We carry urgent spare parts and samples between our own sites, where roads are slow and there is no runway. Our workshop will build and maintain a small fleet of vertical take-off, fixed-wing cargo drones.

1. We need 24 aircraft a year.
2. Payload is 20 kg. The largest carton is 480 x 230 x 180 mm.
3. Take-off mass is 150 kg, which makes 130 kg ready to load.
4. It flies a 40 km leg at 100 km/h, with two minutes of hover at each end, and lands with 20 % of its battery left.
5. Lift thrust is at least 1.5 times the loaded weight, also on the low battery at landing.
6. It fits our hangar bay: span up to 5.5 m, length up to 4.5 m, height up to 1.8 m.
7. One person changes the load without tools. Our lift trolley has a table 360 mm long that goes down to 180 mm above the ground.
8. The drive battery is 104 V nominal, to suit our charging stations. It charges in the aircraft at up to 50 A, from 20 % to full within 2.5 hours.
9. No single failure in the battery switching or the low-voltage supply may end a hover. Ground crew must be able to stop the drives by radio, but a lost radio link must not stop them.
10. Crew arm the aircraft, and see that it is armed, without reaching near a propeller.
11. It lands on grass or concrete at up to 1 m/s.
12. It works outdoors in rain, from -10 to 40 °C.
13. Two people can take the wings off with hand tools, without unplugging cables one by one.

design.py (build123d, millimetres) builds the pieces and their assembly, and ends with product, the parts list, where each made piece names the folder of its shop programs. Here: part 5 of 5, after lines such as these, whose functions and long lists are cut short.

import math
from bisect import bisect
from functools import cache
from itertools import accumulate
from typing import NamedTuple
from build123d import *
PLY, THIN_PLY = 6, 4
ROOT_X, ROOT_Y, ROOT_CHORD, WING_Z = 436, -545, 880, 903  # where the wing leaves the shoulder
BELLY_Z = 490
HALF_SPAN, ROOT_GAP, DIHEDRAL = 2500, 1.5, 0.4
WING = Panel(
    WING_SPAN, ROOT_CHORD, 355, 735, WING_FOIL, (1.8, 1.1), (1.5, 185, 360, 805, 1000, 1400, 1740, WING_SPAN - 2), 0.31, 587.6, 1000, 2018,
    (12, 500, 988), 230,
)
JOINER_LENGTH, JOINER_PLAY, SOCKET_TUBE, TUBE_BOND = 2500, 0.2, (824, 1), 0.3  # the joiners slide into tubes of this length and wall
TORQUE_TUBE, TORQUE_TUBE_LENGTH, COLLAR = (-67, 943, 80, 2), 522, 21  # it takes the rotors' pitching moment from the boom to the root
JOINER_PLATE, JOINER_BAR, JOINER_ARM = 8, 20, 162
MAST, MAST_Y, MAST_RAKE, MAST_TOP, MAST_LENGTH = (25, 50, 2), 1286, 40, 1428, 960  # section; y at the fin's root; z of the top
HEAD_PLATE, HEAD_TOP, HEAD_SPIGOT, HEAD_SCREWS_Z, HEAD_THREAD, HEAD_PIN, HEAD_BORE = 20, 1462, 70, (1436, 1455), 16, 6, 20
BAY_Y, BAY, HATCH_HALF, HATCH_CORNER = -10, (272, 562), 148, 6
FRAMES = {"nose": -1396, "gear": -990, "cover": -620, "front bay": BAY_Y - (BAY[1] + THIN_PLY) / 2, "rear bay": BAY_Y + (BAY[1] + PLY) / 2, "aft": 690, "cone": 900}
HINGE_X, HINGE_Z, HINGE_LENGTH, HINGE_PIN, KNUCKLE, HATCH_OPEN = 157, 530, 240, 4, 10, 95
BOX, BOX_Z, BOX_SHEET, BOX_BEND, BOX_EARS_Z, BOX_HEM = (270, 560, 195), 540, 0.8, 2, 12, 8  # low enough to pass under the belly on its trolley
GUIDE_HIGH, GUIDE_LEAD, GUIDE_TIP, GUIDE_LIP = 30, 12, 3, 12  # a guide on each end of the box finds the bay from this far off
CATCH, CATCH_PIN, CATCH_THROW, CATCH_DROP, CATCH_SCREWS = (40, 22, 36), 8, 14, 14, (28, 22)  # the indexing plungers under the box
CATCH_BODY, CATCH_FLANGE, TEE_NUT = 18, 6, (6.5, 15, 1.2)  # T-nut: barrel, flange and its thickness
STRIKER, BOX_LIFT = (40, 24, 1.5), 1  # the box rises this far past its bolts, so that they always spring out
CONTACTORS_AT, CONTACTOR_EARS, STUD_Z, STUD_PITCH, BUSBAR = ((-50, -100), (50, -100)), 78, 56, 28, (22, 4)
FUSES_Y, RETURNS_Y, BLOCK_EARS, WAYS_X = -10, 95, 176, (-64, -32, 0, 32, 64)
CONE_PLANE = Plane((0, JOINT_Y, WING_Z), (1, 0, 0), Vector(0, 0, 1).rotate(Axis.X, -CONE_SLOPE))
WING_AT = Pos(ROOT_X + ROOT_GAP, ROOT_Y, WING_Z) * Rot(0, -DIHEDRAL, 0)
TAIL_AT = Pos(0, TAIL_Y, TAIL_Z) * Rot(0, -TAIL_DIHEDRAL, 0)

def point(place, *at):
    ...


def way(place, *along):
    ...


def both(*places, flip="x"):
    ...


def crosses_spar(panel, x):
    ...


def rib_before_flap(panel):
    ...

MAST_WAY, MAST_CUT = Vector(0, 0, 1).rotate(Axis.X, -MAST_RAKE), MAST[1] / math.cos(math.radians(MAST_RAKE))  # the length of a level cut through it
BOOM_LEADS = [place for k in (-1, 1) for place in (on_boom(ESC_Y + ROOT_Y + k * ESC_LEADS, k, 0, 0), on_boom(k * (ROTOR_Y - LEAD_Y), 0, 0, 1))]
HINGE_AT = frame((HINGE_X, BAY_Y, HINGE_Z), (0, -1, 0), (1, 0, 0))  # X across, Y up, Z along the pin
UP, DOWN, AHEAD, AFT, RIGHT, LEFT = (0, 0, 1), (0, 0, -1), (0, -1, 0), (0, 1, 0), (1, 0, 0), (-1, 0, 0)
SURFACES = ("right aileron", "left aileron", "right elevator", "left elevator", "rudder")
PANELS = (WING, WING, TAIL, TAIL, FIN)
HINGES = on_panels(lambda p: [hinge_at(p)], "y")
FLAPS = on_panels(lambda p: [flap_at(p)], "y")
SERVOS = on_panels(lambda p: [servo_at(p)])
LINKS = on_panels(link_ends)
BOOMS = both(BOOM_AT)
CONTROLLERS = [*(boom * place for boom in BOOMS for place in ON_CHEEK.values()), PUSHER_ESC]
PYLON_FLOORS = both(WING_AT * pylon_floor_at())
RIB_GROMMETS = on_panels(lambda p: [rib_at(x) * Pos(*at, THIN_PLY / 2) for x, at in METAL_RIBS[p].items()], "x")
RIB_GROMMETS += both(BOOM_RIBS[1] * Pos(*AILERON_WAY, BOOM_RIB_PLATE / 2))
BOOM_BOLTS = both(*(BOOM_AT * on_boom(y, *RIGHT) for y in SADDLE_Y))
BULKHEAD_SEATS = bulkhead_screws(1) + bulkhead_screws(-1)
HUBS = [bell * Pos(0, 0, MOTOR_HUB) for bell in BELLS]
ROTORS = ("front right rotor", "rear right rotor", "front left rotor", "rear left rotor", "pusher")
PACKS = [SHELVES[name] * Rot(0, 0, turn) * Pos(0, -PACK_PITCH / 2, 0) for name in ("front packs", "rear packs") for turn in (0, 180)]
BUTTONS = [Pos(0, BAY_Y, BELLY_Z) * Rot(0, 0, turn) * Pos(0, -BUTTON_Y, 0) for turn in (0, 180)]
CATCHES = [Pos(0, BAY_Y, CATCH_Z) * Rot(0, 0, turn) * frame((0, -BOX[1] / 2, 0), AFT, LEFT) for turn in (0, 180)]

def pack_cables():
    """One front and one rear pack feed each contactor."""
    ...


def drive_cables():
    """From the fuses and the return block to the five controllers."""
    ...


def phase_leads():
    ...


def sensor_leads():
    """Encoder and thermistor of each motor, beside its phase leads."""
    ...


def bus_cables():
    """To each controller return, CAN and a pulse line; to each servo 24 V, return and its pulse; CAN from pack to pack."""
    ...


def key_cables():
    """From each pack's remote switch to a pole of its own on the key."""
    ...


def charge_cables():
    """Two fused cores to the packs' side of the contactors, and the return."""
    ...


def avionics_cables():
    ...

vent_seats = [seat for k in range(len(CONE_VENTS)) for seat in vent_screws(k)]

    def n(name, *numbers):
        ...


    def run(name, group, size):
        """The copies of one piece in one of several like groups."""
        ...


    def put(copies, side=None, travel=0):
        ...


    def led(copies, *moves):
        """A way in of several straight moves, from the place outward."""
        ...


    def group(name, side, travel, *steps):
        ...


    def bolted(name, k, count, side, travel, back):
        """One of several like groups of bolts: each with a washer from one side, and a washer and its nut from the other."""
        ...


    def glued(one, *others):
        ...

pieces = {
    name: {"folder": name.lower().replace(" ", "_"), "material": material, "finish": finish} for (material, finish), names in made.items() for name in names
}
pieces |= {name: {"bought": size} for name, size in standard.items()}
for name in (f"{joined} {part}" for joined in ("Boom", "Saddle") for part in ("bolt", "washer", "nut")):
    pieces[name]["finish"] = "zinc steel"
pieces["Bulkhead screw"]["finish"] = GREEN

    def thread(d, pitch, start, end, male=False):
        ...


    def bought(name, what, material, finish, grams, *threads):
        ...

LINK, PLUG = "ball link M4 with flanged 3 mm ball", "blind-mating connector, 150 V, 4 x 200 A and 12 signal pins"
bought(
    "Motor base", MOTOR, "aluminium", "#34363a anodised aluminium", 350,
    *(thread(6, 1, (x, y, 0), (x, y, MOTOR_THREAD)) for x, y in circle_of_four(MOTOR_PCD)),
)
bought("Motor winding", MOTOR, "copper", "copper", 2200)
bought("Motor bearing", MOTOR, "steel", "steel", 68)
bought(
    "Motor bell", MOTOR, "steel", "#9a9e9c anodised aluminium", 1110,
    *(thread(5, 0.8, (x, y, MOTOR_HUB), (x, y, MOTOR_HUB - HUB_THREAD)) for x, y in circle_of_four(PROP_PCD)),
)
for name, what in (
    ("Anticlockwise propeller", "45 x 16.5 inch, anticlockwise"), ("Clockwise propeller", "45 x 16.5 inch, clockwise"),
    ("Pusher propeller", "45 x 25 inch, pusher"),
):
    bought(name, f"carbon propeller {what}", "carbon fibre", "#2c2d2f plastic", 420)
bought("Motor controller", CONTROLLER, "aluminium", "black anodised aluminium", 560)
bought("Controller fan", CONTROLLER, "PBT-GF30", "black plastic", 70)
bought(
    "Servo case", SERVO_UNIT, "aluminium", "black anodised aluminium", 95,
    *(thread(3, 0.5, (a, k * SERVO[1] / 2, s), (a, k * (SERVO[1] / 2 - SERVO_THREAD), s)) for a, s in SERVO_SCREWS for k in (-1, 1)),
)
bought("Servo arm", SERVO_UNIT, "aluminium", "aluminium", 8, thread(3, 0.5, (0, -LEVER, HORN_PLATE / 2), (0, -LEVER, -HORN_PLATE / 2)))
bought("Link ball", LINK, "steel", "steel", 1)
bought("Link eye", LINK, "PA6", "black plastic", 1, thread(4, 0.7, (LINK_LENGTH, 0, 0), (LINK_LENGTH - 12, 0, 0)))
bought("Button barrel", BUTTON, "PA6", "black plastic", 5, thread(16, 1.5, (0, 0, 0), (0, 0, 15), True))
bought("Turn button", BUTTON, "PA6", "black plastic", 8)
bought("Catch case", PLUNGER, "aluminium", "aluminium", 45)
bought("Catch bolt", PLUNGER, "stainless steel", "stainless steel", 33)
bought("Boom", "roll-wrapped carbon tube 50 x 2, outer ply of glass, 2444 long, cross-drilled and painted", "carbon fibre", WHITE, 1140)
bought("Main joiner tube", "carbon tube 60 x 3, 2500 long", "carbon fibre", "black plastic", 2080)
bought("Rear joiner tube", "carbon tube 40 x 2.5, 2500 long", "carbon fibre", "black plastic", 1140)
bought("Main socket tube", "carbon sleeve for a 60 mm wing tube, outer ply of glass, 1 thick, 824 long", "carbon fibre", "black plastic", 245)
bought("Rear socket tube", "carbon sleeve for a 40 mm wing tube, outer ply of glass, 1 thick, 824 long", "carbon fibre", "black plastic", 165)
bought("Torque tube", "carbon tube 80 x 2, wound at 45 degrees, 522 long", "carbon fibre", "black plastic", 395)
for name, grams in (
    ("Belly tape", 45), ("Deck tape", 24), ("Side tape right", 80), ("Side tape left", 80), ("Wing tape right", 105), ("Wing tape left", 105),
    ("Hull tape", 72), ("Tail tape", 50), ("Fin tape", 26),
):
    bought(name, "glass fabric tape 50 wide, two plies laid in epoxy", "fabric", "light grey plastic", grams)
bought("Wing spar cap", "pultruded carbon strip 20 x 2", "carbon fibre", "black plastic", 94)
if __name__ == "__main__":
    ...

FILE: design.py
    bought("Tail spar cap", "pultruded carbon strip 20 x 2", "carbon fibre", "black plastic", 75)
    bought("Tee nut", "T-nut M5, short", "steel", "zinc steel", 2, thread(5, 0.8, (0, 0, TEE_NUT[2]), (0, 0, -THIN_PLY)))
    bought("Rail washer", "large washer 5.3 x 15 x 1.2, ISO 7093", "steel", "zinc steel", 1.5)
    bought("Mount pin", "slotted spring pin 4 x 16, ISO 8752", "spring steel", "steel", 1)
    bought("Head pin", "slotted spring pin 6 x 30, ISO 8752", "spring steel", "steel", 4)
    bought("Tail pin", "slotted spring pin 3 x 26, ISO 8752", "spring steel", "zinc steel", 1)
    for name, grams in (("Cover seal", 4), ("Seam seal", 2), ("Pack hatch gasket", 2.5)):
        bought(name, f"self-adhesive closed-cell EPDM foam tape, 3 thick, for the {name.lower()}", "foam", "black rubber", grams)
    for name, size, grams in (("Boom", "25", 2), ("Lead", "25", 1), ("Rib", "8", 0.3), ("Power", "40 x 44", 2)):
        bought(f"{name} grommet", f"rubber grommet for a hole of {size}", "rubber", "black rubber", grams)
    bought(
        "Battery pack", "lithium battery pack 28S 104 V 26 Ah, with protection, cell monitor, thermistor, 250 A fuse, latching remote switch and touch-proof plugs",
        "aluminium", "#2a3a58 plastic", 11500,
    )
    bought(
        "Contactor", "sealed contactor 150 V 500 A with precharge, coil 24 V 5 W", "PA6", "black plastic", 430,
        *(thread(8, 1.25, (0, k * STUD_PITCH / 2, STUD_Z + 16), (0, k * STUD_PITCH / 2, STUD_Z), True) for k in (-1, 1)),
    )
    bought(
        "Fuse block", "fuse block 150 V, 5 x 150 A on a bus of 1000 A, 2 x 5 A and 2 x 30 A apart", "PA6", "red plastic", 500,
        thread(8, 1.25, (0, -16, STUD_Z + 16), (0, -16, STUD_Z), True),
    )
    bought("Cable lug", "crimp lug 25 mm2, M8", "copper", "tin", 12)
    bought("Return block", "distribution block 1000 A, 10 studs", "PA6", "black plastic", 400)
    bought("Stud boot", "insulating rubber boot for a 10 mm stud", "rubber", "black rubber", 2)
    bought("Terminal cap", "insulating rubber cap for an M8 nut", "rubber", "red rubber", 2)
    bought("Converter", "isolated DC-DC converter 66-160 V to 24 V, 240 W", "aluminium", "aluminium", 150)
    bought("Autopilot", "autopilot 5 V 4 W, two supply inlets, three inertial units, barometer and compass", "ABS", "orange plastic", 110)
    bought("Satellite receiver", "GNSS receiver with antenna, 5 V 1 W", "ABS", "black plastic", 48)
    bought("Radio", "command radio 900 MHz, 24 V 3 W, two receivers on one antenna, each with its own inlet, start contact and cut-off contact", "aluminium", "aluminium", 60)
    bought("Transponder", "ADS-B transponder 24 V 2 W", "aluminium", "blue anodised aluminium", 50)
    bought("Altimeter", "laser altimeter 5 V 1 W", "ABS", "black plastic", 45)
    bought("Pitot probe", "pitot probe with air data sensor, 5 V", "aluminium", "aluminium", 32)
    bought("Radio antenna", "half-wave antenna 900 MHz with coaxial socket", "PA6", "black plastic", 25)
    bought("Transponder antenna", "ground-independent antenna 1090 MHz with coaxial socket", "PA6", "black plastic", 15)
    panel_thread = thread(20, 1.5, (0, 0, 0), (0, 0, -16), True)
    bought("Arming switch", "key switch M20, off - on - ready, six poles, 24 V 3 A", "zinc", "red plastic", 65, panel_thread)
    bought("Armed lamp", "flashing LED signal lamp M20, 12-24 V 0.3 W", "PC", "red plastic", 20, panel_thread)
    bought("Charge socket", "touch-proof panel socket M20 with cap, 150 V, 2 x 25 A and return", "zinc", "black plastic", 60, panel_thread)
    bought("Wing socket", PLUG, "PBT-GF30 V0", "yellow plastic", 140)
    bought("Wing plug", PLUG, "PBT-GF30 V0", "yellow plastic", 140)

    frames = [f"{name.capitalize()} frame-1" for name in FRAMES]
    fin_frames = ["Front fin frame-1", "Middle fin frame-1", "Rear fin frame-1", "Bulkhead-1"]
    fin_ribs = ["Fin root rib-1", "Fin rib A-1", "Fin rib B-1", "Fin top rib-1"]
    side_tapes, antennas = ["Side tape right-1", "Side tape left-1"], ["Radio antenna-1", "Transponder antenna-1"]
    gutters = ["Gutter-1", "Gutter end right-1", "Gutter end left-1"]
    shoes, caps = ([f"Fin {part} {hand}-1" for hand in ("right", "left")] for part in ("shoe", "cap"))
    grommet_seats = ["Rear fin frame-1", *run("Motor plate", 0, 4), "Bulkhead-1"]
    bodies, joints, loops, drives, stops = {"airframe": ["Lower shell-1"]}, [], [], [], []
    joins = [
        *glued("Lower shell-1", *frames[2:5], "Cone bottom-1", *n("Shoulder rib", 1, 2), "Belly leaf-1", "Cover seal-1", "Belly tape-1", antennas[0]),
        *glued("Nose shell-1", *frames[:2], "Lower shell-1", "Altimeter-1", "Pitot probe-1", "Cover seal-1", "Chin well-1", antennas[1]),
        *glued("Hull tape-1", "Lower shell-1", "Nose shell-1"),
        *glued("Cone bottom-1", *frames[5:], *fin_frames, "Gear floor-1", "Cone top-1", "Inlet frame-1", "Hand hole frame-1", "Belly tape-1", *side_tapes),
        *glued("Cone top-1", *frames[5:], *fin_frames, *shoes, "Pack hatch frame-1", "Deck tape-1", *side_tapes),
        *glued("Centre skin-1", *frames[3:5], *n("Shoulder rib", 1, 2), "Cone top-1", *gutters, "Deck tape-1"),
        *glued("Gutter-1", *gutters[1:]),
        *glued("Seam seal-1", *gutters),
        *glued("Pack hatch frame-1", "Pack hatch gasket-1"),
        *(join for k in (1, 2) for join in glued(f"Keel wall-{k}", *frames[:6], "Gear floor-1", "Gear beam-1", "Main joiner tube-1", "Rear joiner tube-1")),
        *(join for k in (1, 2) for join in glued(f"Bay longeron-{k}", f"Keel wall-{k}", "Lower shell-1", *frames[3:5])),
        *(join for k in (1, 2) for join in glued(f"Front gear gusset-{k}", f"Keel wall-{k}", "Gear beam-1")),
        *(join for k in (1, 2) for join in glued(f"Gear gusset-{k}", f"Keel wall-{k}", "Rear gear beam-1")),
        *(join for k in (1, 2) for join in glued(f"Shoulder rib-{k}", frames[3], "Main joiner tube-1", "Rear joiner tube-1", f"Wing socket-{k}")),
        *glued("Nose cover-1", "Front former-1", "Rear former-1"),
        *glued("Front former-1", *n("Cover pin", 1, 2)),
        *([f"Tongue-{k}", seat, "glue"] for k, seat in enumerate(n("Wing root rib", 1, 1, 2, 2) + n("Rear former", 1, 1), 1)),
        *([f"Tongue lug-{k}", seat, "glue"] for k, seat in enumerate(n("Shoulder rib", 1, 1, 2, 2) + n("Cover frame", 1, 1), 1)),
        *([f"Foot lug-{k}", f"Ski-{k}", "weld"] for k in range(1, 5)),  # TIG fillet on both sides
        *([f"Sole-{k}", f"Ski-{k}", "glue"] for k in range(1, 5)),
        *glued("Hatch-1", "Front hatch rib-1", "Rear hatch rib-1", "Hatch leaf-1"),
        *glued("Belly leaf-1", "Hatch pin-1"),  # with retaining compound
        *glued("Lower shell-1", *n("Button nut", 1, 2)),  # at a trial fit that clocks the buttons
        *glued("Cargo box-1", *n("Box end", 1, 2), "Box floor-1"),
        *([f"Box guide-{k}", f"Box end-{k}", "glue"] for k in (1, 2)),
        *([nut, "Box floor-1", "press"] for nut in run("Tee nut", 0, 12)),  # driven in by their prongs
        *([f"Striker-{k}", bay_frame, "glue"] for k, bay_frame in enumerate(frames[3:5], 1)),
        *([standoff, "Avionics tray-1", "press"] for standoff in run("Standoff", 0, 5)),  # self-clinching
        *glued("Avionics tray-1", "Autopilot-1", *n("Satellite receiver", 1, 2), "Radio-1", "Transponder-1"),  # on damping foam tape
        *([f"Terminal cap-{k}", f"Terminal nut-{k}", "press"] for k in range(1, 6)),
        *([f"Stud boot-{k}", "Fuse block-1" if k <= len(WAYS_X) else "Return block-1", "press"] for k in range(1, 16)),
        *glued("Fin root rib-1", *shoes),
        *glued("Fin top rib-1", *caps),
        *glued("Mast-1", *fin_ribs, *fin_frames[:2], *n("Mast bracket", 1, 2), *n("Mast sleeve", 1, 2), "Mast head-1"),
        *([pin, "Rear tail joiner-1", "press"] for pin in n("Tail pin", 1, 2)),
        *([pin, "Mast-1", "press"] for pin in n("Head pin", 1, 2)),
        *([f"Lead grommet-{k}", seat, "glue"] for k, seat in enumerate(grommet_seats, 1)),
    ]

    def joint(name, on, at, axis, moves=None, kind="hinge", **words):
        joints.append({
            "name": name, "type": kind, "on": on, "moves": moves or name, "at": [round(v, 3) for v in at], "axis": [round(v, 6) for v in axis],
            **words,
        })

    # Five rotors, each straight on its motor's bell. Loaded, a lift rotor hovers with 414 N at 3070 rpm and 24 N m. From 99 V it gives 730 N
    # at 4100 rpm and 42 N m; on packs that have sagged to 92 V for the landing, 700 N.
    # Front right and rear left turn clockwise, as seen from above: thrust that the bending booms tilt then yaws the same way as the rotors' torque.
    LIFT_DRIVE, PUSHER_DRIVE = {"rated": 34, "peak": 50, "speed": 24600}, {"rated": 24, "peak": 40, "speed": 22800}  # the pusher's controller is set lower
    propellers = ("Clockwise propeller-1", "Anticlockwise propeller-1", "Anticlockwise propeller-2", "Clockwise propeller-2", "Pusher propeller-1")
    motor_of = lambda k: [f"Motor base-{k + 1}", f"Motor winding-{k + 1}", *run("Motor bearing", k, 2), f"Motor bell-{k + 1}"]
    controller_of = lambda k: [f"Motor controller-{k + 1}", f"Controller fan-{k + 1}"]
    for k, name in enumerate(ROTORS):
        bodies[name] = [f"Motor bell-{k + 1}", propellers[k], f"Propeller cap-{k + 1}", *run("Propeller screw", k, 4)]
        joint(name, "airframe", HUBS[k].position, way(HUBS[k], *UP))
        drives.append({"joint": name, "by": [f"Motor base-{k + 1}", f"Motor bell-{k + 1}"], **(PUSHER_DRIVE if name == "pusher" else LIFT_DRIVE)})

    # Five control surfaces, each on a parallelogram from its servo
    def surface_steps(k):
        """The control surface, hung on its rear spar."""
        panel, c = PANELS[k], k + 1
        skin_name, rod, strip = (f"Flap {part}-{c}" if k < 4 else f"Rudder {part}-1" for part in ("skin", "hinge rod", "edge strip"))
        blocks, brackets = (run(name, k, 3)[: len(panel.hinges)] for name in ("Hinge block", "Hinge bracket"))
        spar = (*n("Wing rear spar", 1, 2), *n("Tail rear spar", 1, 2), "Fin rear spar-1")[k]
        name, travel, along, ahead = SURFACES[k], 20 if panel is WING else 25, way(HINGES[k], *UP), way(HINGES[k], *LEFT)
        bodies[name] = [skin_name, strip, *blocks, f"Horn-{c}", f"Link ball-{2 * c}", f"Link screw-{2 * c}"]
        bodies[name + " servo"] = [f"Servo arm-{c}", f"Link ball-{2 * c - 1}", f"Link screw-{2 * c - 1}"]
        bodies[name + " pushrod"] = [f"Pushrod-{c}", *run("Link eye", k, 2), *run("Pushrod nut", k, 2)]
        joins.extend(glued(skin_name, strip, *blocks, f"Horn-{c}") + glued(spar, *brackets))
        joins.extend(glued(rod, *brackets))  # with retaining compound, which lets go when warm
        joint(name, "airframe", point(HINGES[k], 0, 0, panel.flap / 2), along, range=[-travel, travel])
        joint(name + " servo", "airframe", SERVOS[k].position, along)
        joint(name + " pushrod", name, LINKS[2 * k + 1].position, along)
        loops.append({
            "between": [name + " pushrod", name + " servo"], "at": [round(v, 3) for v in LINKS[2 * k].position], "axis": [round(v, 6) for v in along],
        })
        drives.append({"joint": name, "by": [f"Servo case-{c}", f"Servo arm-{c}"], "rated": 5, "peak": 8, "speed": 150})
        return [
            put(skin_name), put(strip, along, panel.flap + 10), put(blocks[1:], along, panel.flap / 2 + 40), put(blocks[0], -along, 30),
            put(f"Horn-{c}", way(FLAPS[k], *LEFT), 60),
            *group(name + " spar", ahead, 40, put(spar), put(brackets, ahead, 30)), put(rod, along, panel.flap + 10),
        ]

    def servo_steps(k):
        """Servo, cover and pushrod go into the closed panel."""
        c, out, along, rod = k + 1, way(SERVOS[k], *AHEAD), way(HINGES[k], *UP), way(LINKS[2 * k], *RIGHT)
        steps = []
        for i, side in ((2 * k + 1, -rod), (2 * k + 2, rod)):
            steps += [put(f"Pushrod nut-{i}", side, 15), put([f"Link eye-{i}", f"Link ball-{i}"], side, 12)]
        return [
            put([f"Servo case-{c}", f"Servo arm-{c}"], out, 30), put(f"Servo cover-{c}", out, 30), put(run("Tapping screw", k, 4), out, 15),
            put(run("Servo screw with thread lock", k, 4), out, 15),
            *group(SURFACES[k] + " pushrod", along, 20, put(f"Pushrod-{c}"), *steps), put(run("Link screw", k, 2), along, 15),
        ]

    def panel_steps(k, up, lower, upper, tape, ribs, inner, spar, caps=(), after_spar=()):
        """A flying surface is built in its lower skin, and closed by its upper one."""
        servo_frame = f"Servo frame {'left' if k % 2 else 'right'}-{k // 2 + 1}"
        rear_spar, servo_rib = spar.replace("main", "rear"), spar.replace("main spar", "servo rib")
        crossed = [rib for rib, x in zip(ribs, PANELS[k].ribs) if crosses_spar(PANELS[k], x)]
        joins.extend(glued(lower, *ribs, rear_spar, servo_rib, tape, servo_frame, upper, *(caps[:1] or [spar])))
        joins.extend(glued(upper, *ribs, rear_spar, servo_rib, tape, *(caps[1:] or [spar])))
        joins.extend(glued(spar, *crossed, *caps) + glued(servo_rib, servo_frame, rear_spar))
        # In fin and tailplane, fillets also fill the wedge gaps where square-cut webs meet the ribs aslant; these aren't listed
        joins.extend(glued(spar, ribs[-1]) if caps else [])
        return [
            put(lower), put(tape, up, 60), *(put(cap, up, 120) for cap in caps[:1]), *inner, put(spar, up, 140), *after_spar,
            *(put(cap, up, 20) for cap in caps[1:]), *group(SURFACES[k], up, 70, *surface_steps(k)), put(servo_rib, up, 70), put(servo_frame, -up, 30),
            put(upper, up, 130), *servo_steps(k),
        ]

    def wing_steps(k):
        c, hand, place = k + 1, ("right", "left")[k], both(WING_AT)[k]
        up, out, level = way(place, *UP), way(place, 1 - 2 * k, 0, 0), Vector(1 - 2 * k, 0, 0)
        ribs = [f"Wing root rib-{c}", f"Wing inner rib-{c}", *(f"Wing rib {letter}-{c}" for letter in "ABCDE"), f"Wing tip rib-{c}"]
        boom_ribs, sockets, cleats = ([f"{first} {name}-{c}" for first in firsts] for name, firsts in (
            ("boom rib", ("Inner", "Outer")), ("socket tube", ("Main", "Rear")), ("cleat", ("Inner", "Outer")),
        ))
        spar, doubler, tube, floor = (f"{name}-{c}" for name in ("Wing main spar", "Spar doubler", "Torque tube", "Pylon floor"))
        collars, grommets, spar_caps = run("Collar", k, 2), run("Power grommet", k, 4), run("Wing spar cap", k, 2)
        joins.extend(glued(f"Wing bottom {hand}-1", *boom_ribs) + glued(f"Wing top {hand}-1", *boom_ribs) + glued(ribs[0], f"Wing plug-{c}", collars[0]))
        joins.extend(glued(boom_ribs[0], collars[1]) + glued(tube, *collars, *ribs[1:3]) + glued(sockets[0], *collars))
        joins.extend(join for socket_tube in sockets for join in glued(socket_tube, *ribs[:4], *boom_ribs))
        joins.extend(glued(doubler, spar, *cleats, *spar_caps) + glued(boom_ribs[1], cleats[0], f"Rib grommet-{c + 6}") + glued(ribs[3], cleats[1], f"Rib grommet-{c}"))
        joins.extend(glued(boom_ribs[1], spar) + glued(floor, *boom_ribs))  # with fillets
        joins.extend(glued(f"Wing rear spar-{c}", *(rib for rib, x in zip(ribs, WING.ribs) if x >= rib_before_flap(WING))))
        joins.extend([grommet, seat, "glue"] for grommet, seat in zip(grommets, (boom_ribs[0], *boom_ribs, floor)))
        inner = [
            put(ribs[1:], up, 140), put(f"Rib grommet-{c}", out, 10), put(boom_ribs, up, 200), put([grommets[0], grommets[2], f"Rib grommet-{c + 6}"], out, 10),
            put(grommets[1], -out, 10), *group(f"{hand} pylon floor", up, 150, put(floor), put(grommets[3], way(PYLON_FLOORS[k], *DOWN), 10)),
            put(collars[1], up, 120), put(tube, -level, TORQUE_TUBE_LENGTH + 20), put(collars[0], -level, 40),
            *group(f"{hand} root rib", -level, 30, put(ribs[0]), put([*run("Tongue", k, 2), f"Wing plug-{c}"], level, 60)),
            put(sockets, -level, SOCKET_TUBE[0] + 50),
        ]
        steps = panel_steps(
            k, up, f"Wing bottom {hand}-1", f"Wing top {hand}-1", f"Wing tape {hand}-1", ribs, inner, spar, spar_caps, [put(doubler, up, 120), put(cleats, up, 120)],
        )
        steps += [put(run("Saddle", k, 2), -up, 80), *bolted("Saddle", k, 4, out, 80, 20)]
        for m in (2 * k, 2 * k + 1):
            steps += [put(controller_of(m), way(CONTROLLERS[m], *UP), 10), put(run("Controller screw", m, 4), way(CONTROLLERS[m], *UP), 40)]
        return [*group(f"{hand} wing", level, JOINER_LENGTH / 2 - ROOT_X + 10, *steps), put(run("Wing bolt", k, 2), DOWN, 50)]

    def boom_steps(k):
        up, out = way(BOOMS[k], *UP), way(BOOM_BOLTS[2 * k], *UP)
        joins.extend(glued(f"Boom-{k + 1}", *run("Boom sleeve", k, 2), *run("Boom grommet", k, 4)))
        steps = [put(f"Boom-{k + 1}"), put(f"Dome-{2 * k + 1}", AHEAD, 20), put(f"Dome-{2 * k + 2}", AFT, 20), put(run("Boom sleeve", k, 2), out, 60)]
        steps += [put(grommet, way(BOOMS[k] * place, *UP), 15) for grommet, place in zip(run("Boom grommet", k, 4), BOOM_LEADS)]
        for m in (2 * k, 2 * k + 1):
            halves = run("Clamp half", m, 4)
            joins.extend([*glued(f"Boom-{k + 1}", f"Dome-{m + 1}"), [f"Mount pin-{m + 1}", halves[2], "press"]])
            steps += [put(halves[:2], up, 40), put(halves[2:], -up, 40), put(f"Mount pin-{m + 1}", -up, 20)]
            steps += group(
                ROTORS[m] + " motor", up, 20, put(motor_of(m)), put(f"Motor plate-{m + 1}", -up, 10),
                put([*run("Motor screw", m, 4), f"Lead grommet-{m + 2}"], -up, 20),
            )
            steps += [put(f"Tie plate-{m + 1}", -up, 10), put(run("Clamp screw", m, 4), -up, 95)]
        return [*group(("right", "left")[k] + " boom", -up, 60, *steps), *bolted("Boom", k, 2, out, 80, 20)]

    def tail_steps(k):
        c, hand, place = k + 1, ("right", "left")[k], both(TAIL_AT)[k]
        ribs = [f"Tail root rib-{c}", *(f"Tail rib {letter}-{c}" for letter in "ABC"), f"Tail tip rib-{c}"]
        joins.extend(join for rib in ribs[:2] for join in glued(rib, "Front tail joiner-1", "Rear tail joiner-1"))
        joins.extend(glued(caps[k], f"Tail bottom {hand}-1"))
        up, grommets = way(place, *UP), run("Rib grommet", k + 1, 2)
        joins.extend([rib, grommet, "glue"] for rib, grommet in zip(ribs, grommets))
        inner = [put(ribs, up, 50), put(grommets, way(RIB_GROMMETS[2 * c], *UP), 10)]
        skins = (f"Tail {part} {hand}-1" for part in ("bottom", "top"))
        spar, spar_caps, cleats = f"Tail main spar-{c}", run("Tail spar cap", k, 2), run("Tail cleat", k, 2)
        doublers = [f"Rear tail doubler-{c}", f"Front tail doubler-{c}"]
        for doubler, cleat, rib in zip(doublers, cleats, ribs):
            joins.extend(glued(doubler, spar, *spar_caps, *ribs[:2], cleat) + glued(rib, cleat))
        steps = panel_steps(k + 2, up, *skins, f"Tail tape-{c}", ribs, inner, spar, spar_caps, [put(doublers, up, 50), put(cleats, up, 50)])
        return [*group(f"{hand} tailplane", way(place, 1 - 2 * k, 0, 0), JOINER_ARM + 10, *steps), put(f"Tail pin-{c}", -up, 40)]

    def foot_steps(k):
        c, out = k + 1, Vector(1 if k < 2 else -1, 0, 0)
        leg, bolt = (f"{('Front', 'Rear')[k % 2]} {name}-{k // 2 + 1}" for name in ("leg", "ankle bolt"))
        foot = group(f"foot {c}", out, 20, put(f"Ski-{c}"), put(f"Foot lug-{c}", UP, 10), put(f"Sole-{c}", DOWN, 10))
        screws = run(("Leg screw", "Rear leg screw")[k % 2], k // 2, 2)
        return [*group(f"leg {c}", out, 200, put(leg), *foot, put(bolt, -out, 35), put(f"Ankle nut-{c}", out, 15)), put(screws, UP, 480)]

    def propeller_steps(k):
        up = way(HUBS[k], *UP)
        return [put(propellers[k], up, 20), put(f"Propeller cap-{k + 1}", up, 10), put(run("Propeller screw", k, 4), up, 45)]

    def keel_steps(k):
        out = Vector(1 - 2 * k, 0, 0)
        return {
            "group": f"keel wall {k + 1}",
            "steps": [
                put(f"Keel wall-{k + 1}"), put(run("Rail", k, 4), -out, 10), put(run("Rail washer", k, 12), out, 10),
                put(run("Rail screw", k, 12), out, 15),
            ],
        }

    # Cargo: two turn buttons hold the hatch, and two plungers under its floor the box. A lift trolley on castors bears the box by its skids.
    # Its table is 360 long, so that the knobs stay free, and the guides push it into line as the box rises.
    for k, (end, inward) in enumerate((("front", AFT), ("rear", AHEAD))):
        barrel, button, case, bolt = (f"{name}-{k + 1}" for name in ("Button barrel", "Turn button", "Catch case", "Catch bolt"))
        bodies[f"{end} button"], bodies[f"{end} bolt"] = [button, f"Button pad-{k + 1}"], [bolt]
        joins += glued(button, f"Button pad-{k + 1}")
        joint(f"{end} button", "airframe", BUTTONS[k].position, UP, range=[0, 90], holds_by=[barrel, button])
        joint(f"{end} bolt", "cargo box", CATCHES[k].position, inward, kind="slide", range=[0, CATCH_THROW], holds_by=[case, bolt])
        stops += [{"joint": f"{end} button", "at": at, "between": [button, barrel]} for at in (0, 90)] + [
            {"joint": f"{end} bolt", "at": at, "between": [bolt, case]} for at in (0, CATCH_THROW)
        ]
    unlocked, released = {"front button": 90, "rear button": 90}, {"front bolt": CATCH_THROW, "rear bolt": CATCH_THROW}
    bodies["hatch"], bodies["cargo box"] = ["Hatch-1", "Front hatch rib-1", "Rear hatch rib-1", "Hatch leaf-1"], [
        "Cargo box-1", *n("Box end", 1, 2), "Box floor-1", *n("Catch case", 1, 2), *run("Tee nut", 0, 12), *run("Catch screw", 0, 4),
        *n("Box guide", 1, 2), *run("Box skid", 0, 4), *run("Skid screw", 0, 8),
    ]
    joint("hatch", "airframe", HINGE_AT.position, AHEAD, range=[0, HATCH_OPEN], after=unlocked, holds_by=["Button pad-1", "Hatch-1"])
    joint(
        "cargo box", "airframe", (0, BAY_Y, BOX_Z), DOWN, kind="slide", range=[-BOX_LIFT, BOX_Z + BOX[2] + GUIDE_HIGH - BELLY_Z], comes_out=True,
        after={**unlocked, "hatch": HATCH_OPEN, **released}, holds_by=["Catch bolt-1", "Striker-1"],
    )
    stops += [
        {"joint": "hatch", "at": 0, "between": ["Front hatch rib-1", "Keel wall-2"]},
        {"joint": "hatch", "at": HATCH_OPEN, "between": ["Hatch leaf-1", "Belly leaf-1"]},
        {"joint": "cargo box", "at": -BOX_LIFT, "between": ["Box end-1", "Keel wall-1"]},
    ]

    out_by_the_bay = lambda y: ((0, BAY_Y - y, 0), (0, 0, -520))
    over_the_mast = (MAST_TOP - WING_Z + 50) / MAST_WAY.Z
    order = [
        put("Lower shell-1"), put("Nose shell-1", AHEAD, 30), put("Cone bottom-1", AFT, 30), put(["Hull tape-1", "Belly tape-1"], UP, 420),
        put([*frames, "Gear floor-1", "Bulkhead-1", "Inlet frame-1", "Hand hole frame-1"], UP, 560), put("Striker-1", AHEAD, 10), put("Striker-2", AFT, 10),
        put(n("Tongue lug", 5, 6), AFT, 15),
        *group(
            "mast", UP, 300, put("Mast-1"), put(n("Mast sleeve", 1, 2), RIGHT, 30), put("Mast bracket-1", RIGHT, 20), put("Mast bracket-2", LEFT, 20),
            *bolted("Mast", 0, 2, RIGHT, 50, 40), put("Front fin frame-1", -MAST_WAY, 120), put("Middle fin frame-1", DOWN, 180),
            put(run("Bracket screw", 0, 4), AHEAD, 20), put(run("Bracket screw", 1, 4), AFT, 20), put(run("Bracket nut", 0, 4), AFT, 11),
            put(run("Bracket nut", 1, 4), AHEAD, 11),
        ),
        *group(
            "pusher controller", MAST_WAY, 360, put("Rear fin frame-1"), put("Lead grommet-1", AFT, 10), put(controller_of(4), AHEAD, 10),
            put(run("Controller screw", 4, 4), AHEAD, 40),
        ),
        put(side_tapes[0], UP, 100), put(side_tapes[1], UP, 100),
        *group(
            "chin", UP, 250, put("Chin well-1"), put(["Charge socket-1", "Arming switch-1", "Armed lamp-1"], UP, 55), put(run("Arming nut", 0, 3), DOWN, 55),
        ),
        put("Altimeter-1", UP, 520), put(["Pitot probe-1", *antennas], DOWN, 40),
        *group(
            "keel", UP, 480, put("Gear beam-1"), keel_steps(0), put("@keel wall 1", UP, 40), put("Rear gear beam-1", DOWN, 40), keel_steps(1),
            put("@keel wall 2", UP, 40), put(["Front gear gusset-1", "Gear gusset-1"], RIGHT, 10), put(["Front gear gusset-2", "Gear gusset-2"], LEFT, 10),
        ),
        put(n("Bay longeron", 1, 2), UP, 480),
        *(step for k in range(4) for step in foot_steps(k)),
        led("Button nut-1", (0, 0, 16), (0, -50, 0), (0, 0, 500)), led("Button nut-2", (0, 0, 16), (60, 0, 0), (0, 0, 500)),
        *(
            step for k, side in enumerate((LEFT, RIGHT)) for step in group(
                f"shoulder {k + 1}", UP, 150, put(f"Shoulder rib-{k + 1}"), put([f"Wing socket-{k + 1}", *run("Tongue lug", k, 2)], side, 20),
            )
        ),
        put(["Main joiner tube-1", "Rear joiner tube-1"], RIGHT, JOINER_LENGTH / 2 + ROOT_X + 10),
        *group(
            "power deck", UP, 420, put("Power deck-1"), put([*n("Contactor", 1, 2), "Fuse block-1", "Return block-1"], UP, 10),
            put(run("Deck screw", 0, 8), UP, 80), put(run("Deck nut", 0, 8), DOWN, 15), put(["Busbar-1", *n("Cable lug", 1, 3)], UP, 20),
            put(n("Cable lug", 2, 4), UP, 20), put(run("Terminal nut", 0, 5), UP, 20), put(run("Terminal cap", 0, 5) + run("Stud boot", 0, 15), UP, 25),
        ),
        *group(
            "avionics", UP, 320, put("Avionics tray-1"), put(run("Standoff", 0, 5), DOWN, 10),
            put(["Supply board-1", *n("Converter", 1, 2), "Autopilot-1", *n("Satellite receiver", 1, 2), "Radio-1", "Transponder-1"], UP, 10),
            put(run("Board screw", 0, 5) + run("Converter screw", 0, 4), UP, 30), put(run("Converter nut", 0, 4), DOWN, 12),
        ),
        put(run("Shelf screw", 2, 8), UP, 400),
        put("Lead grommet-6", AHEAD, 10), put(run("Motor spacer", 0, 4), AFT, 30), put(motor_of(4), AFT, 20), put(run("Pusher screw", 0, 4), AHEAD, 80),
        *group("cone top", MAST_WAY, over_the_mast, put("Cone top-1"), put(["Pack hatch frame-1", "Deck tape-1"], DOWN, 100)),
        *(put(f"Bulkhead screw-{k}", way(seat, *UP), 15) for k, seat in enumerate(BULKHEAD_SEATS, 1)),
        *group("centre skin", UP, 140, put("Centre skin-1"), put(gutters[0], DOWN, 150), put(gutters[1:], DOWN, 150)),
        *group(
            "fin", MAST_WAY, over_the_mast,
            *panel_steps(4, Vector(LEFT), "Fin skin right-1", "Fin skin left-1", "Fin tape-1", fin_ribs, [put(fin_ribs, LEFT, 80)], "Fin main spar-1"),
        ),
        *group(
            "tailplane", MAST_WAY, HEAD_SPIGOT + 40, put("Mast head-1"), put("Front tail joiner-1", AHEAD, 10), put("Rear tail joiner-1", AFT, 10),
            put(n("Head screw", 1, 2), AHEAD, 25), put(n("Head screw", 3, 4), AFT, 25), *tail_steps(0), *tail_steps(1),
        ),
        put(n("Head pin", 1, 2), RIGHT, 35),
        put([shoes[0], caps[0]], RIGHT, 40), put([shoes[1], caps[1]], LEFT, 40),
        *wing_steps(0), *wing_steps(1), *boom_steps(0), *boom_steps(1),
        # The packs go into the finished airframe: two from above, and two through the cargo bay, along their rails, and under their hatch.
        put(n("Battery pack", 1, 2), UP, 400), put(run("Shelf screw", 0, 8), UP, 400),
        *(led(f"Battery pack-{k + 1}", (0, 0, 1), *out_by_the_bay(PACKS[k].position.Y)) for k in (3, 2)), put(run("Shelf screw", 1, 8), UP, 220),
        put(["Inlet grille-1", "Hand hole cover-1"], -CONE_PLANE.z_dir, 30), *(put(copy, CONE_PLANE.z_dir, 30) for copy in ("Pack hatch gasket-1", "Pack hatch-1")),
        *(put(f"Vent screw-{k}", way(seat, *UP), 15) for k, seat in enumerate(vent_seats, 1)),
        put(["Cover seal-1", "Seam seal-1"], UP, 20),
        *group(
            "nose cover", AHEAD, 1300, put("Nose cover-1"),
            *group("front former", DOWN, 130, put("Front former-1"), put(n("Cover pin", 1, 2), AFT, 20)),
            *group("rear former", DOWN, 130, put("Rear former-1"), put(n("Tongue", 5, 6), AHEAD, 60)),
        ),
        put("Nose bolt-1", RIGHT, 60), put("Nose bolt-2", LEFT, 60),
        *group(
            "cargo box", DOWN, 350, put("Cargo box-1"), put("Box floor-1", AHEAD, BOX[1]), put("Box end-1", AHEAD, 15), put("Box end-2", AFT, 15),
            put(run("Tee nut", 0, 12), UP, 230), put(n("Box guide", 1, 2), UP, 20), put(run("Box skid", 0, 4), DOWN, 10), put(run("Skid screw", 0, 8), DOWN, 45),
        ),
        *(led([f"Catch case-{c}", f"Catch bolt-{c}"], (0, k * CATCH_THROW, 0), (0, 0, -80)) for c, k in ((1, 1), (2, -1))), put(run("Catch screw", 0, 4), DOWN, 60),
        *group("hatch", DOWN, 100, put("Hatch-1"), put(["Front hatch rib-1", "Rear hatch rib-1"], UP, 60), put("Hatch leaf-1", (0.7, 0, -0.7), 20)),
        put("Belly leaf-1", RIGHT, 30), put("Hatch pin-1", AFT, HINGE_LENGTH + 10),
        *(step for k in (1, 2) for step in group(f"button {k}", DOWN, 25, put([f"Button barrel-{k}", f"Turn button-{k}"]), put(f"Button pad-{k}", UP, 10))),
        *(step for k in range(5) for step in propeller_steps(k)),
    ]

    lift = lambda turns: {name: 360 * turns * hand for name, hand in zip(ROTORS, (-1, 1, 1, -1))}
    steer = lambda share: {name: share * angle for name, angle in zip(SURFACES, (20, 20, 25, -25, 25))}
    product = {
        "name": "Lift-plus-cruise cargo aircraft, 150 kg",
        "yearly": 24,
        "pieces": pieces,
        "bodies": bodies,
        "joins": joins,
        "joints": joints,
        "loops": loops,
        "stops": stops,
        "drives": drives,
        "tools": [{"on": "Cargo box-1", "at": [0, BAY_Y, BOX_Z + BOX[2] / 2], "payload_kg": 20}],
        "balances": True,
        "carries": [{"on": ["Cargo box-1"], "newtons": 200}],
        # Electrics
        # 104 V, 355 A in hover, 800 A at full lift and 940 A with the pusher: four packs, each with its fuse and monitor; two to a 500 A contactor;
        #   insulated busbar; fuse block and return block of 1000 A, with a boot on each stud.
        #   Each lift motor draws 89 A in hover and 200 A for seconds. Its 150 A fuse guards a 16 mm2 pair (the lift motors' through the 200 A wing plugs),
        #   a controller that limits its supply at 200 A and its phases at 250 A, and three thin-walled 16 mm2 leads.
        #   The controllers feed their own logic and fans, read encoder and thermistor by a lead each, and brake electrically; there is no mechanical brake.
        #   Charging, 2 x 25 A with the key on: socket in the chin, two 30 A fuses, the packs' side of the contactors. The monitors end it.
        # 24 V, 2 x 10 A: two converters, fed through 5 A fuses from the packs' side of the contactors, so that a stop leaves them on.
        #   Each feeds its own half of the supply board; the halves share only the return, and the aircraft flies on either.
        #   Left: left contactor, aileron and elevator, rudder, the radio's first receiver. Right: right contactor, aileron and elevator, transponder,
        #   the radio's second receiver.
        #   Each outlet has a quick-acting fuse (a servo draws 1.5 A at most); coil, latch and regulator ride through its clearing on a capacitor
        #   behind a diode, and coil and latch also through a bounce of the key.
        # 5 V, 2 x 2 A: either half's regulator carries the autopilot, and through it satellite receivers, altimeter and pitot probe, 1.5 A in all.
        # Two CAN lines, each with the autopilot in its middle and a terminator switched in at both ends: left wing to right wing, and packs to pusher.
        #   A line runs in and out again by the lead of a wing's first controller. Each controller falls back on a pulse line from the spare port.
        #   Each servo has its own pulse line. Radio and transponder each have a coaxial lead to an antenna under the belly.
        # Key in the chin: off, the packs' own switches are open and no terminal is live; on, the avionics run; ready, the latches can be set.
        #   The lamp flashes while either latch is on. Each feeds it through a diode and 470 ohms, so that a short in the lamp opens no contactor.
        #   Each pack has its own pole of the key, lead and plug, apart from the CAN line. Its switch latches on: it opens only when the key is off
        #   and the autopilot has not reported flight for 2 s, so no contact, lead or plug that fails alone switches a pack off in the air.
        # Start and stop: each contactor's coil has its own rail, fuse, pole of the key, receiver and latch. The latch is a transistor that is off at first.
        #   The receiver's start contact lifts its gate, which then holds itself up until the cut-off contact pulls it down, by the same wire.
        #   A lost signal, plug or autopilot opens neither, and the one that a fault leaves closed carries the landing at 71 % of its rating.
        # Thin cables have two to ten cores and are drawn as one; their plugs, and the ties that hold them to each frame, are left out
        "cables": pack_cables() + key_cables() + charge_cables() + drive_cables() + phase_leads() + sensor_leads() + bus_cables() + avionics_cables(),
        "order": order,
        "show": [
            {"move": lift(4), "seconds": 1.5, "steady": True},
            {"move": {**lift(6), "pusher": -720, **steer(1)}, "seconds": 1, "steady": True},
            {"move": {"pusher": -1440, **steer(-1)}, "seconds": 1, "steady": True},
            {"move": {**lift(8), "pusher": -1800, **steer(0)}, "seconds": 0.8},
            {"move": unlocked, "seconds": 0.3},
            {"move": {"hatch": HATCH_OPEN}, "seconds": 0.7},
            {"move": released, "seconds": 0.3},
            {"move": {"cargo box": 265}, "seconds": 1},
        ],
        "spec": {"grams": 130000, "size": [2 * HALF_SPAN, None, None], "volts": 104},
    }
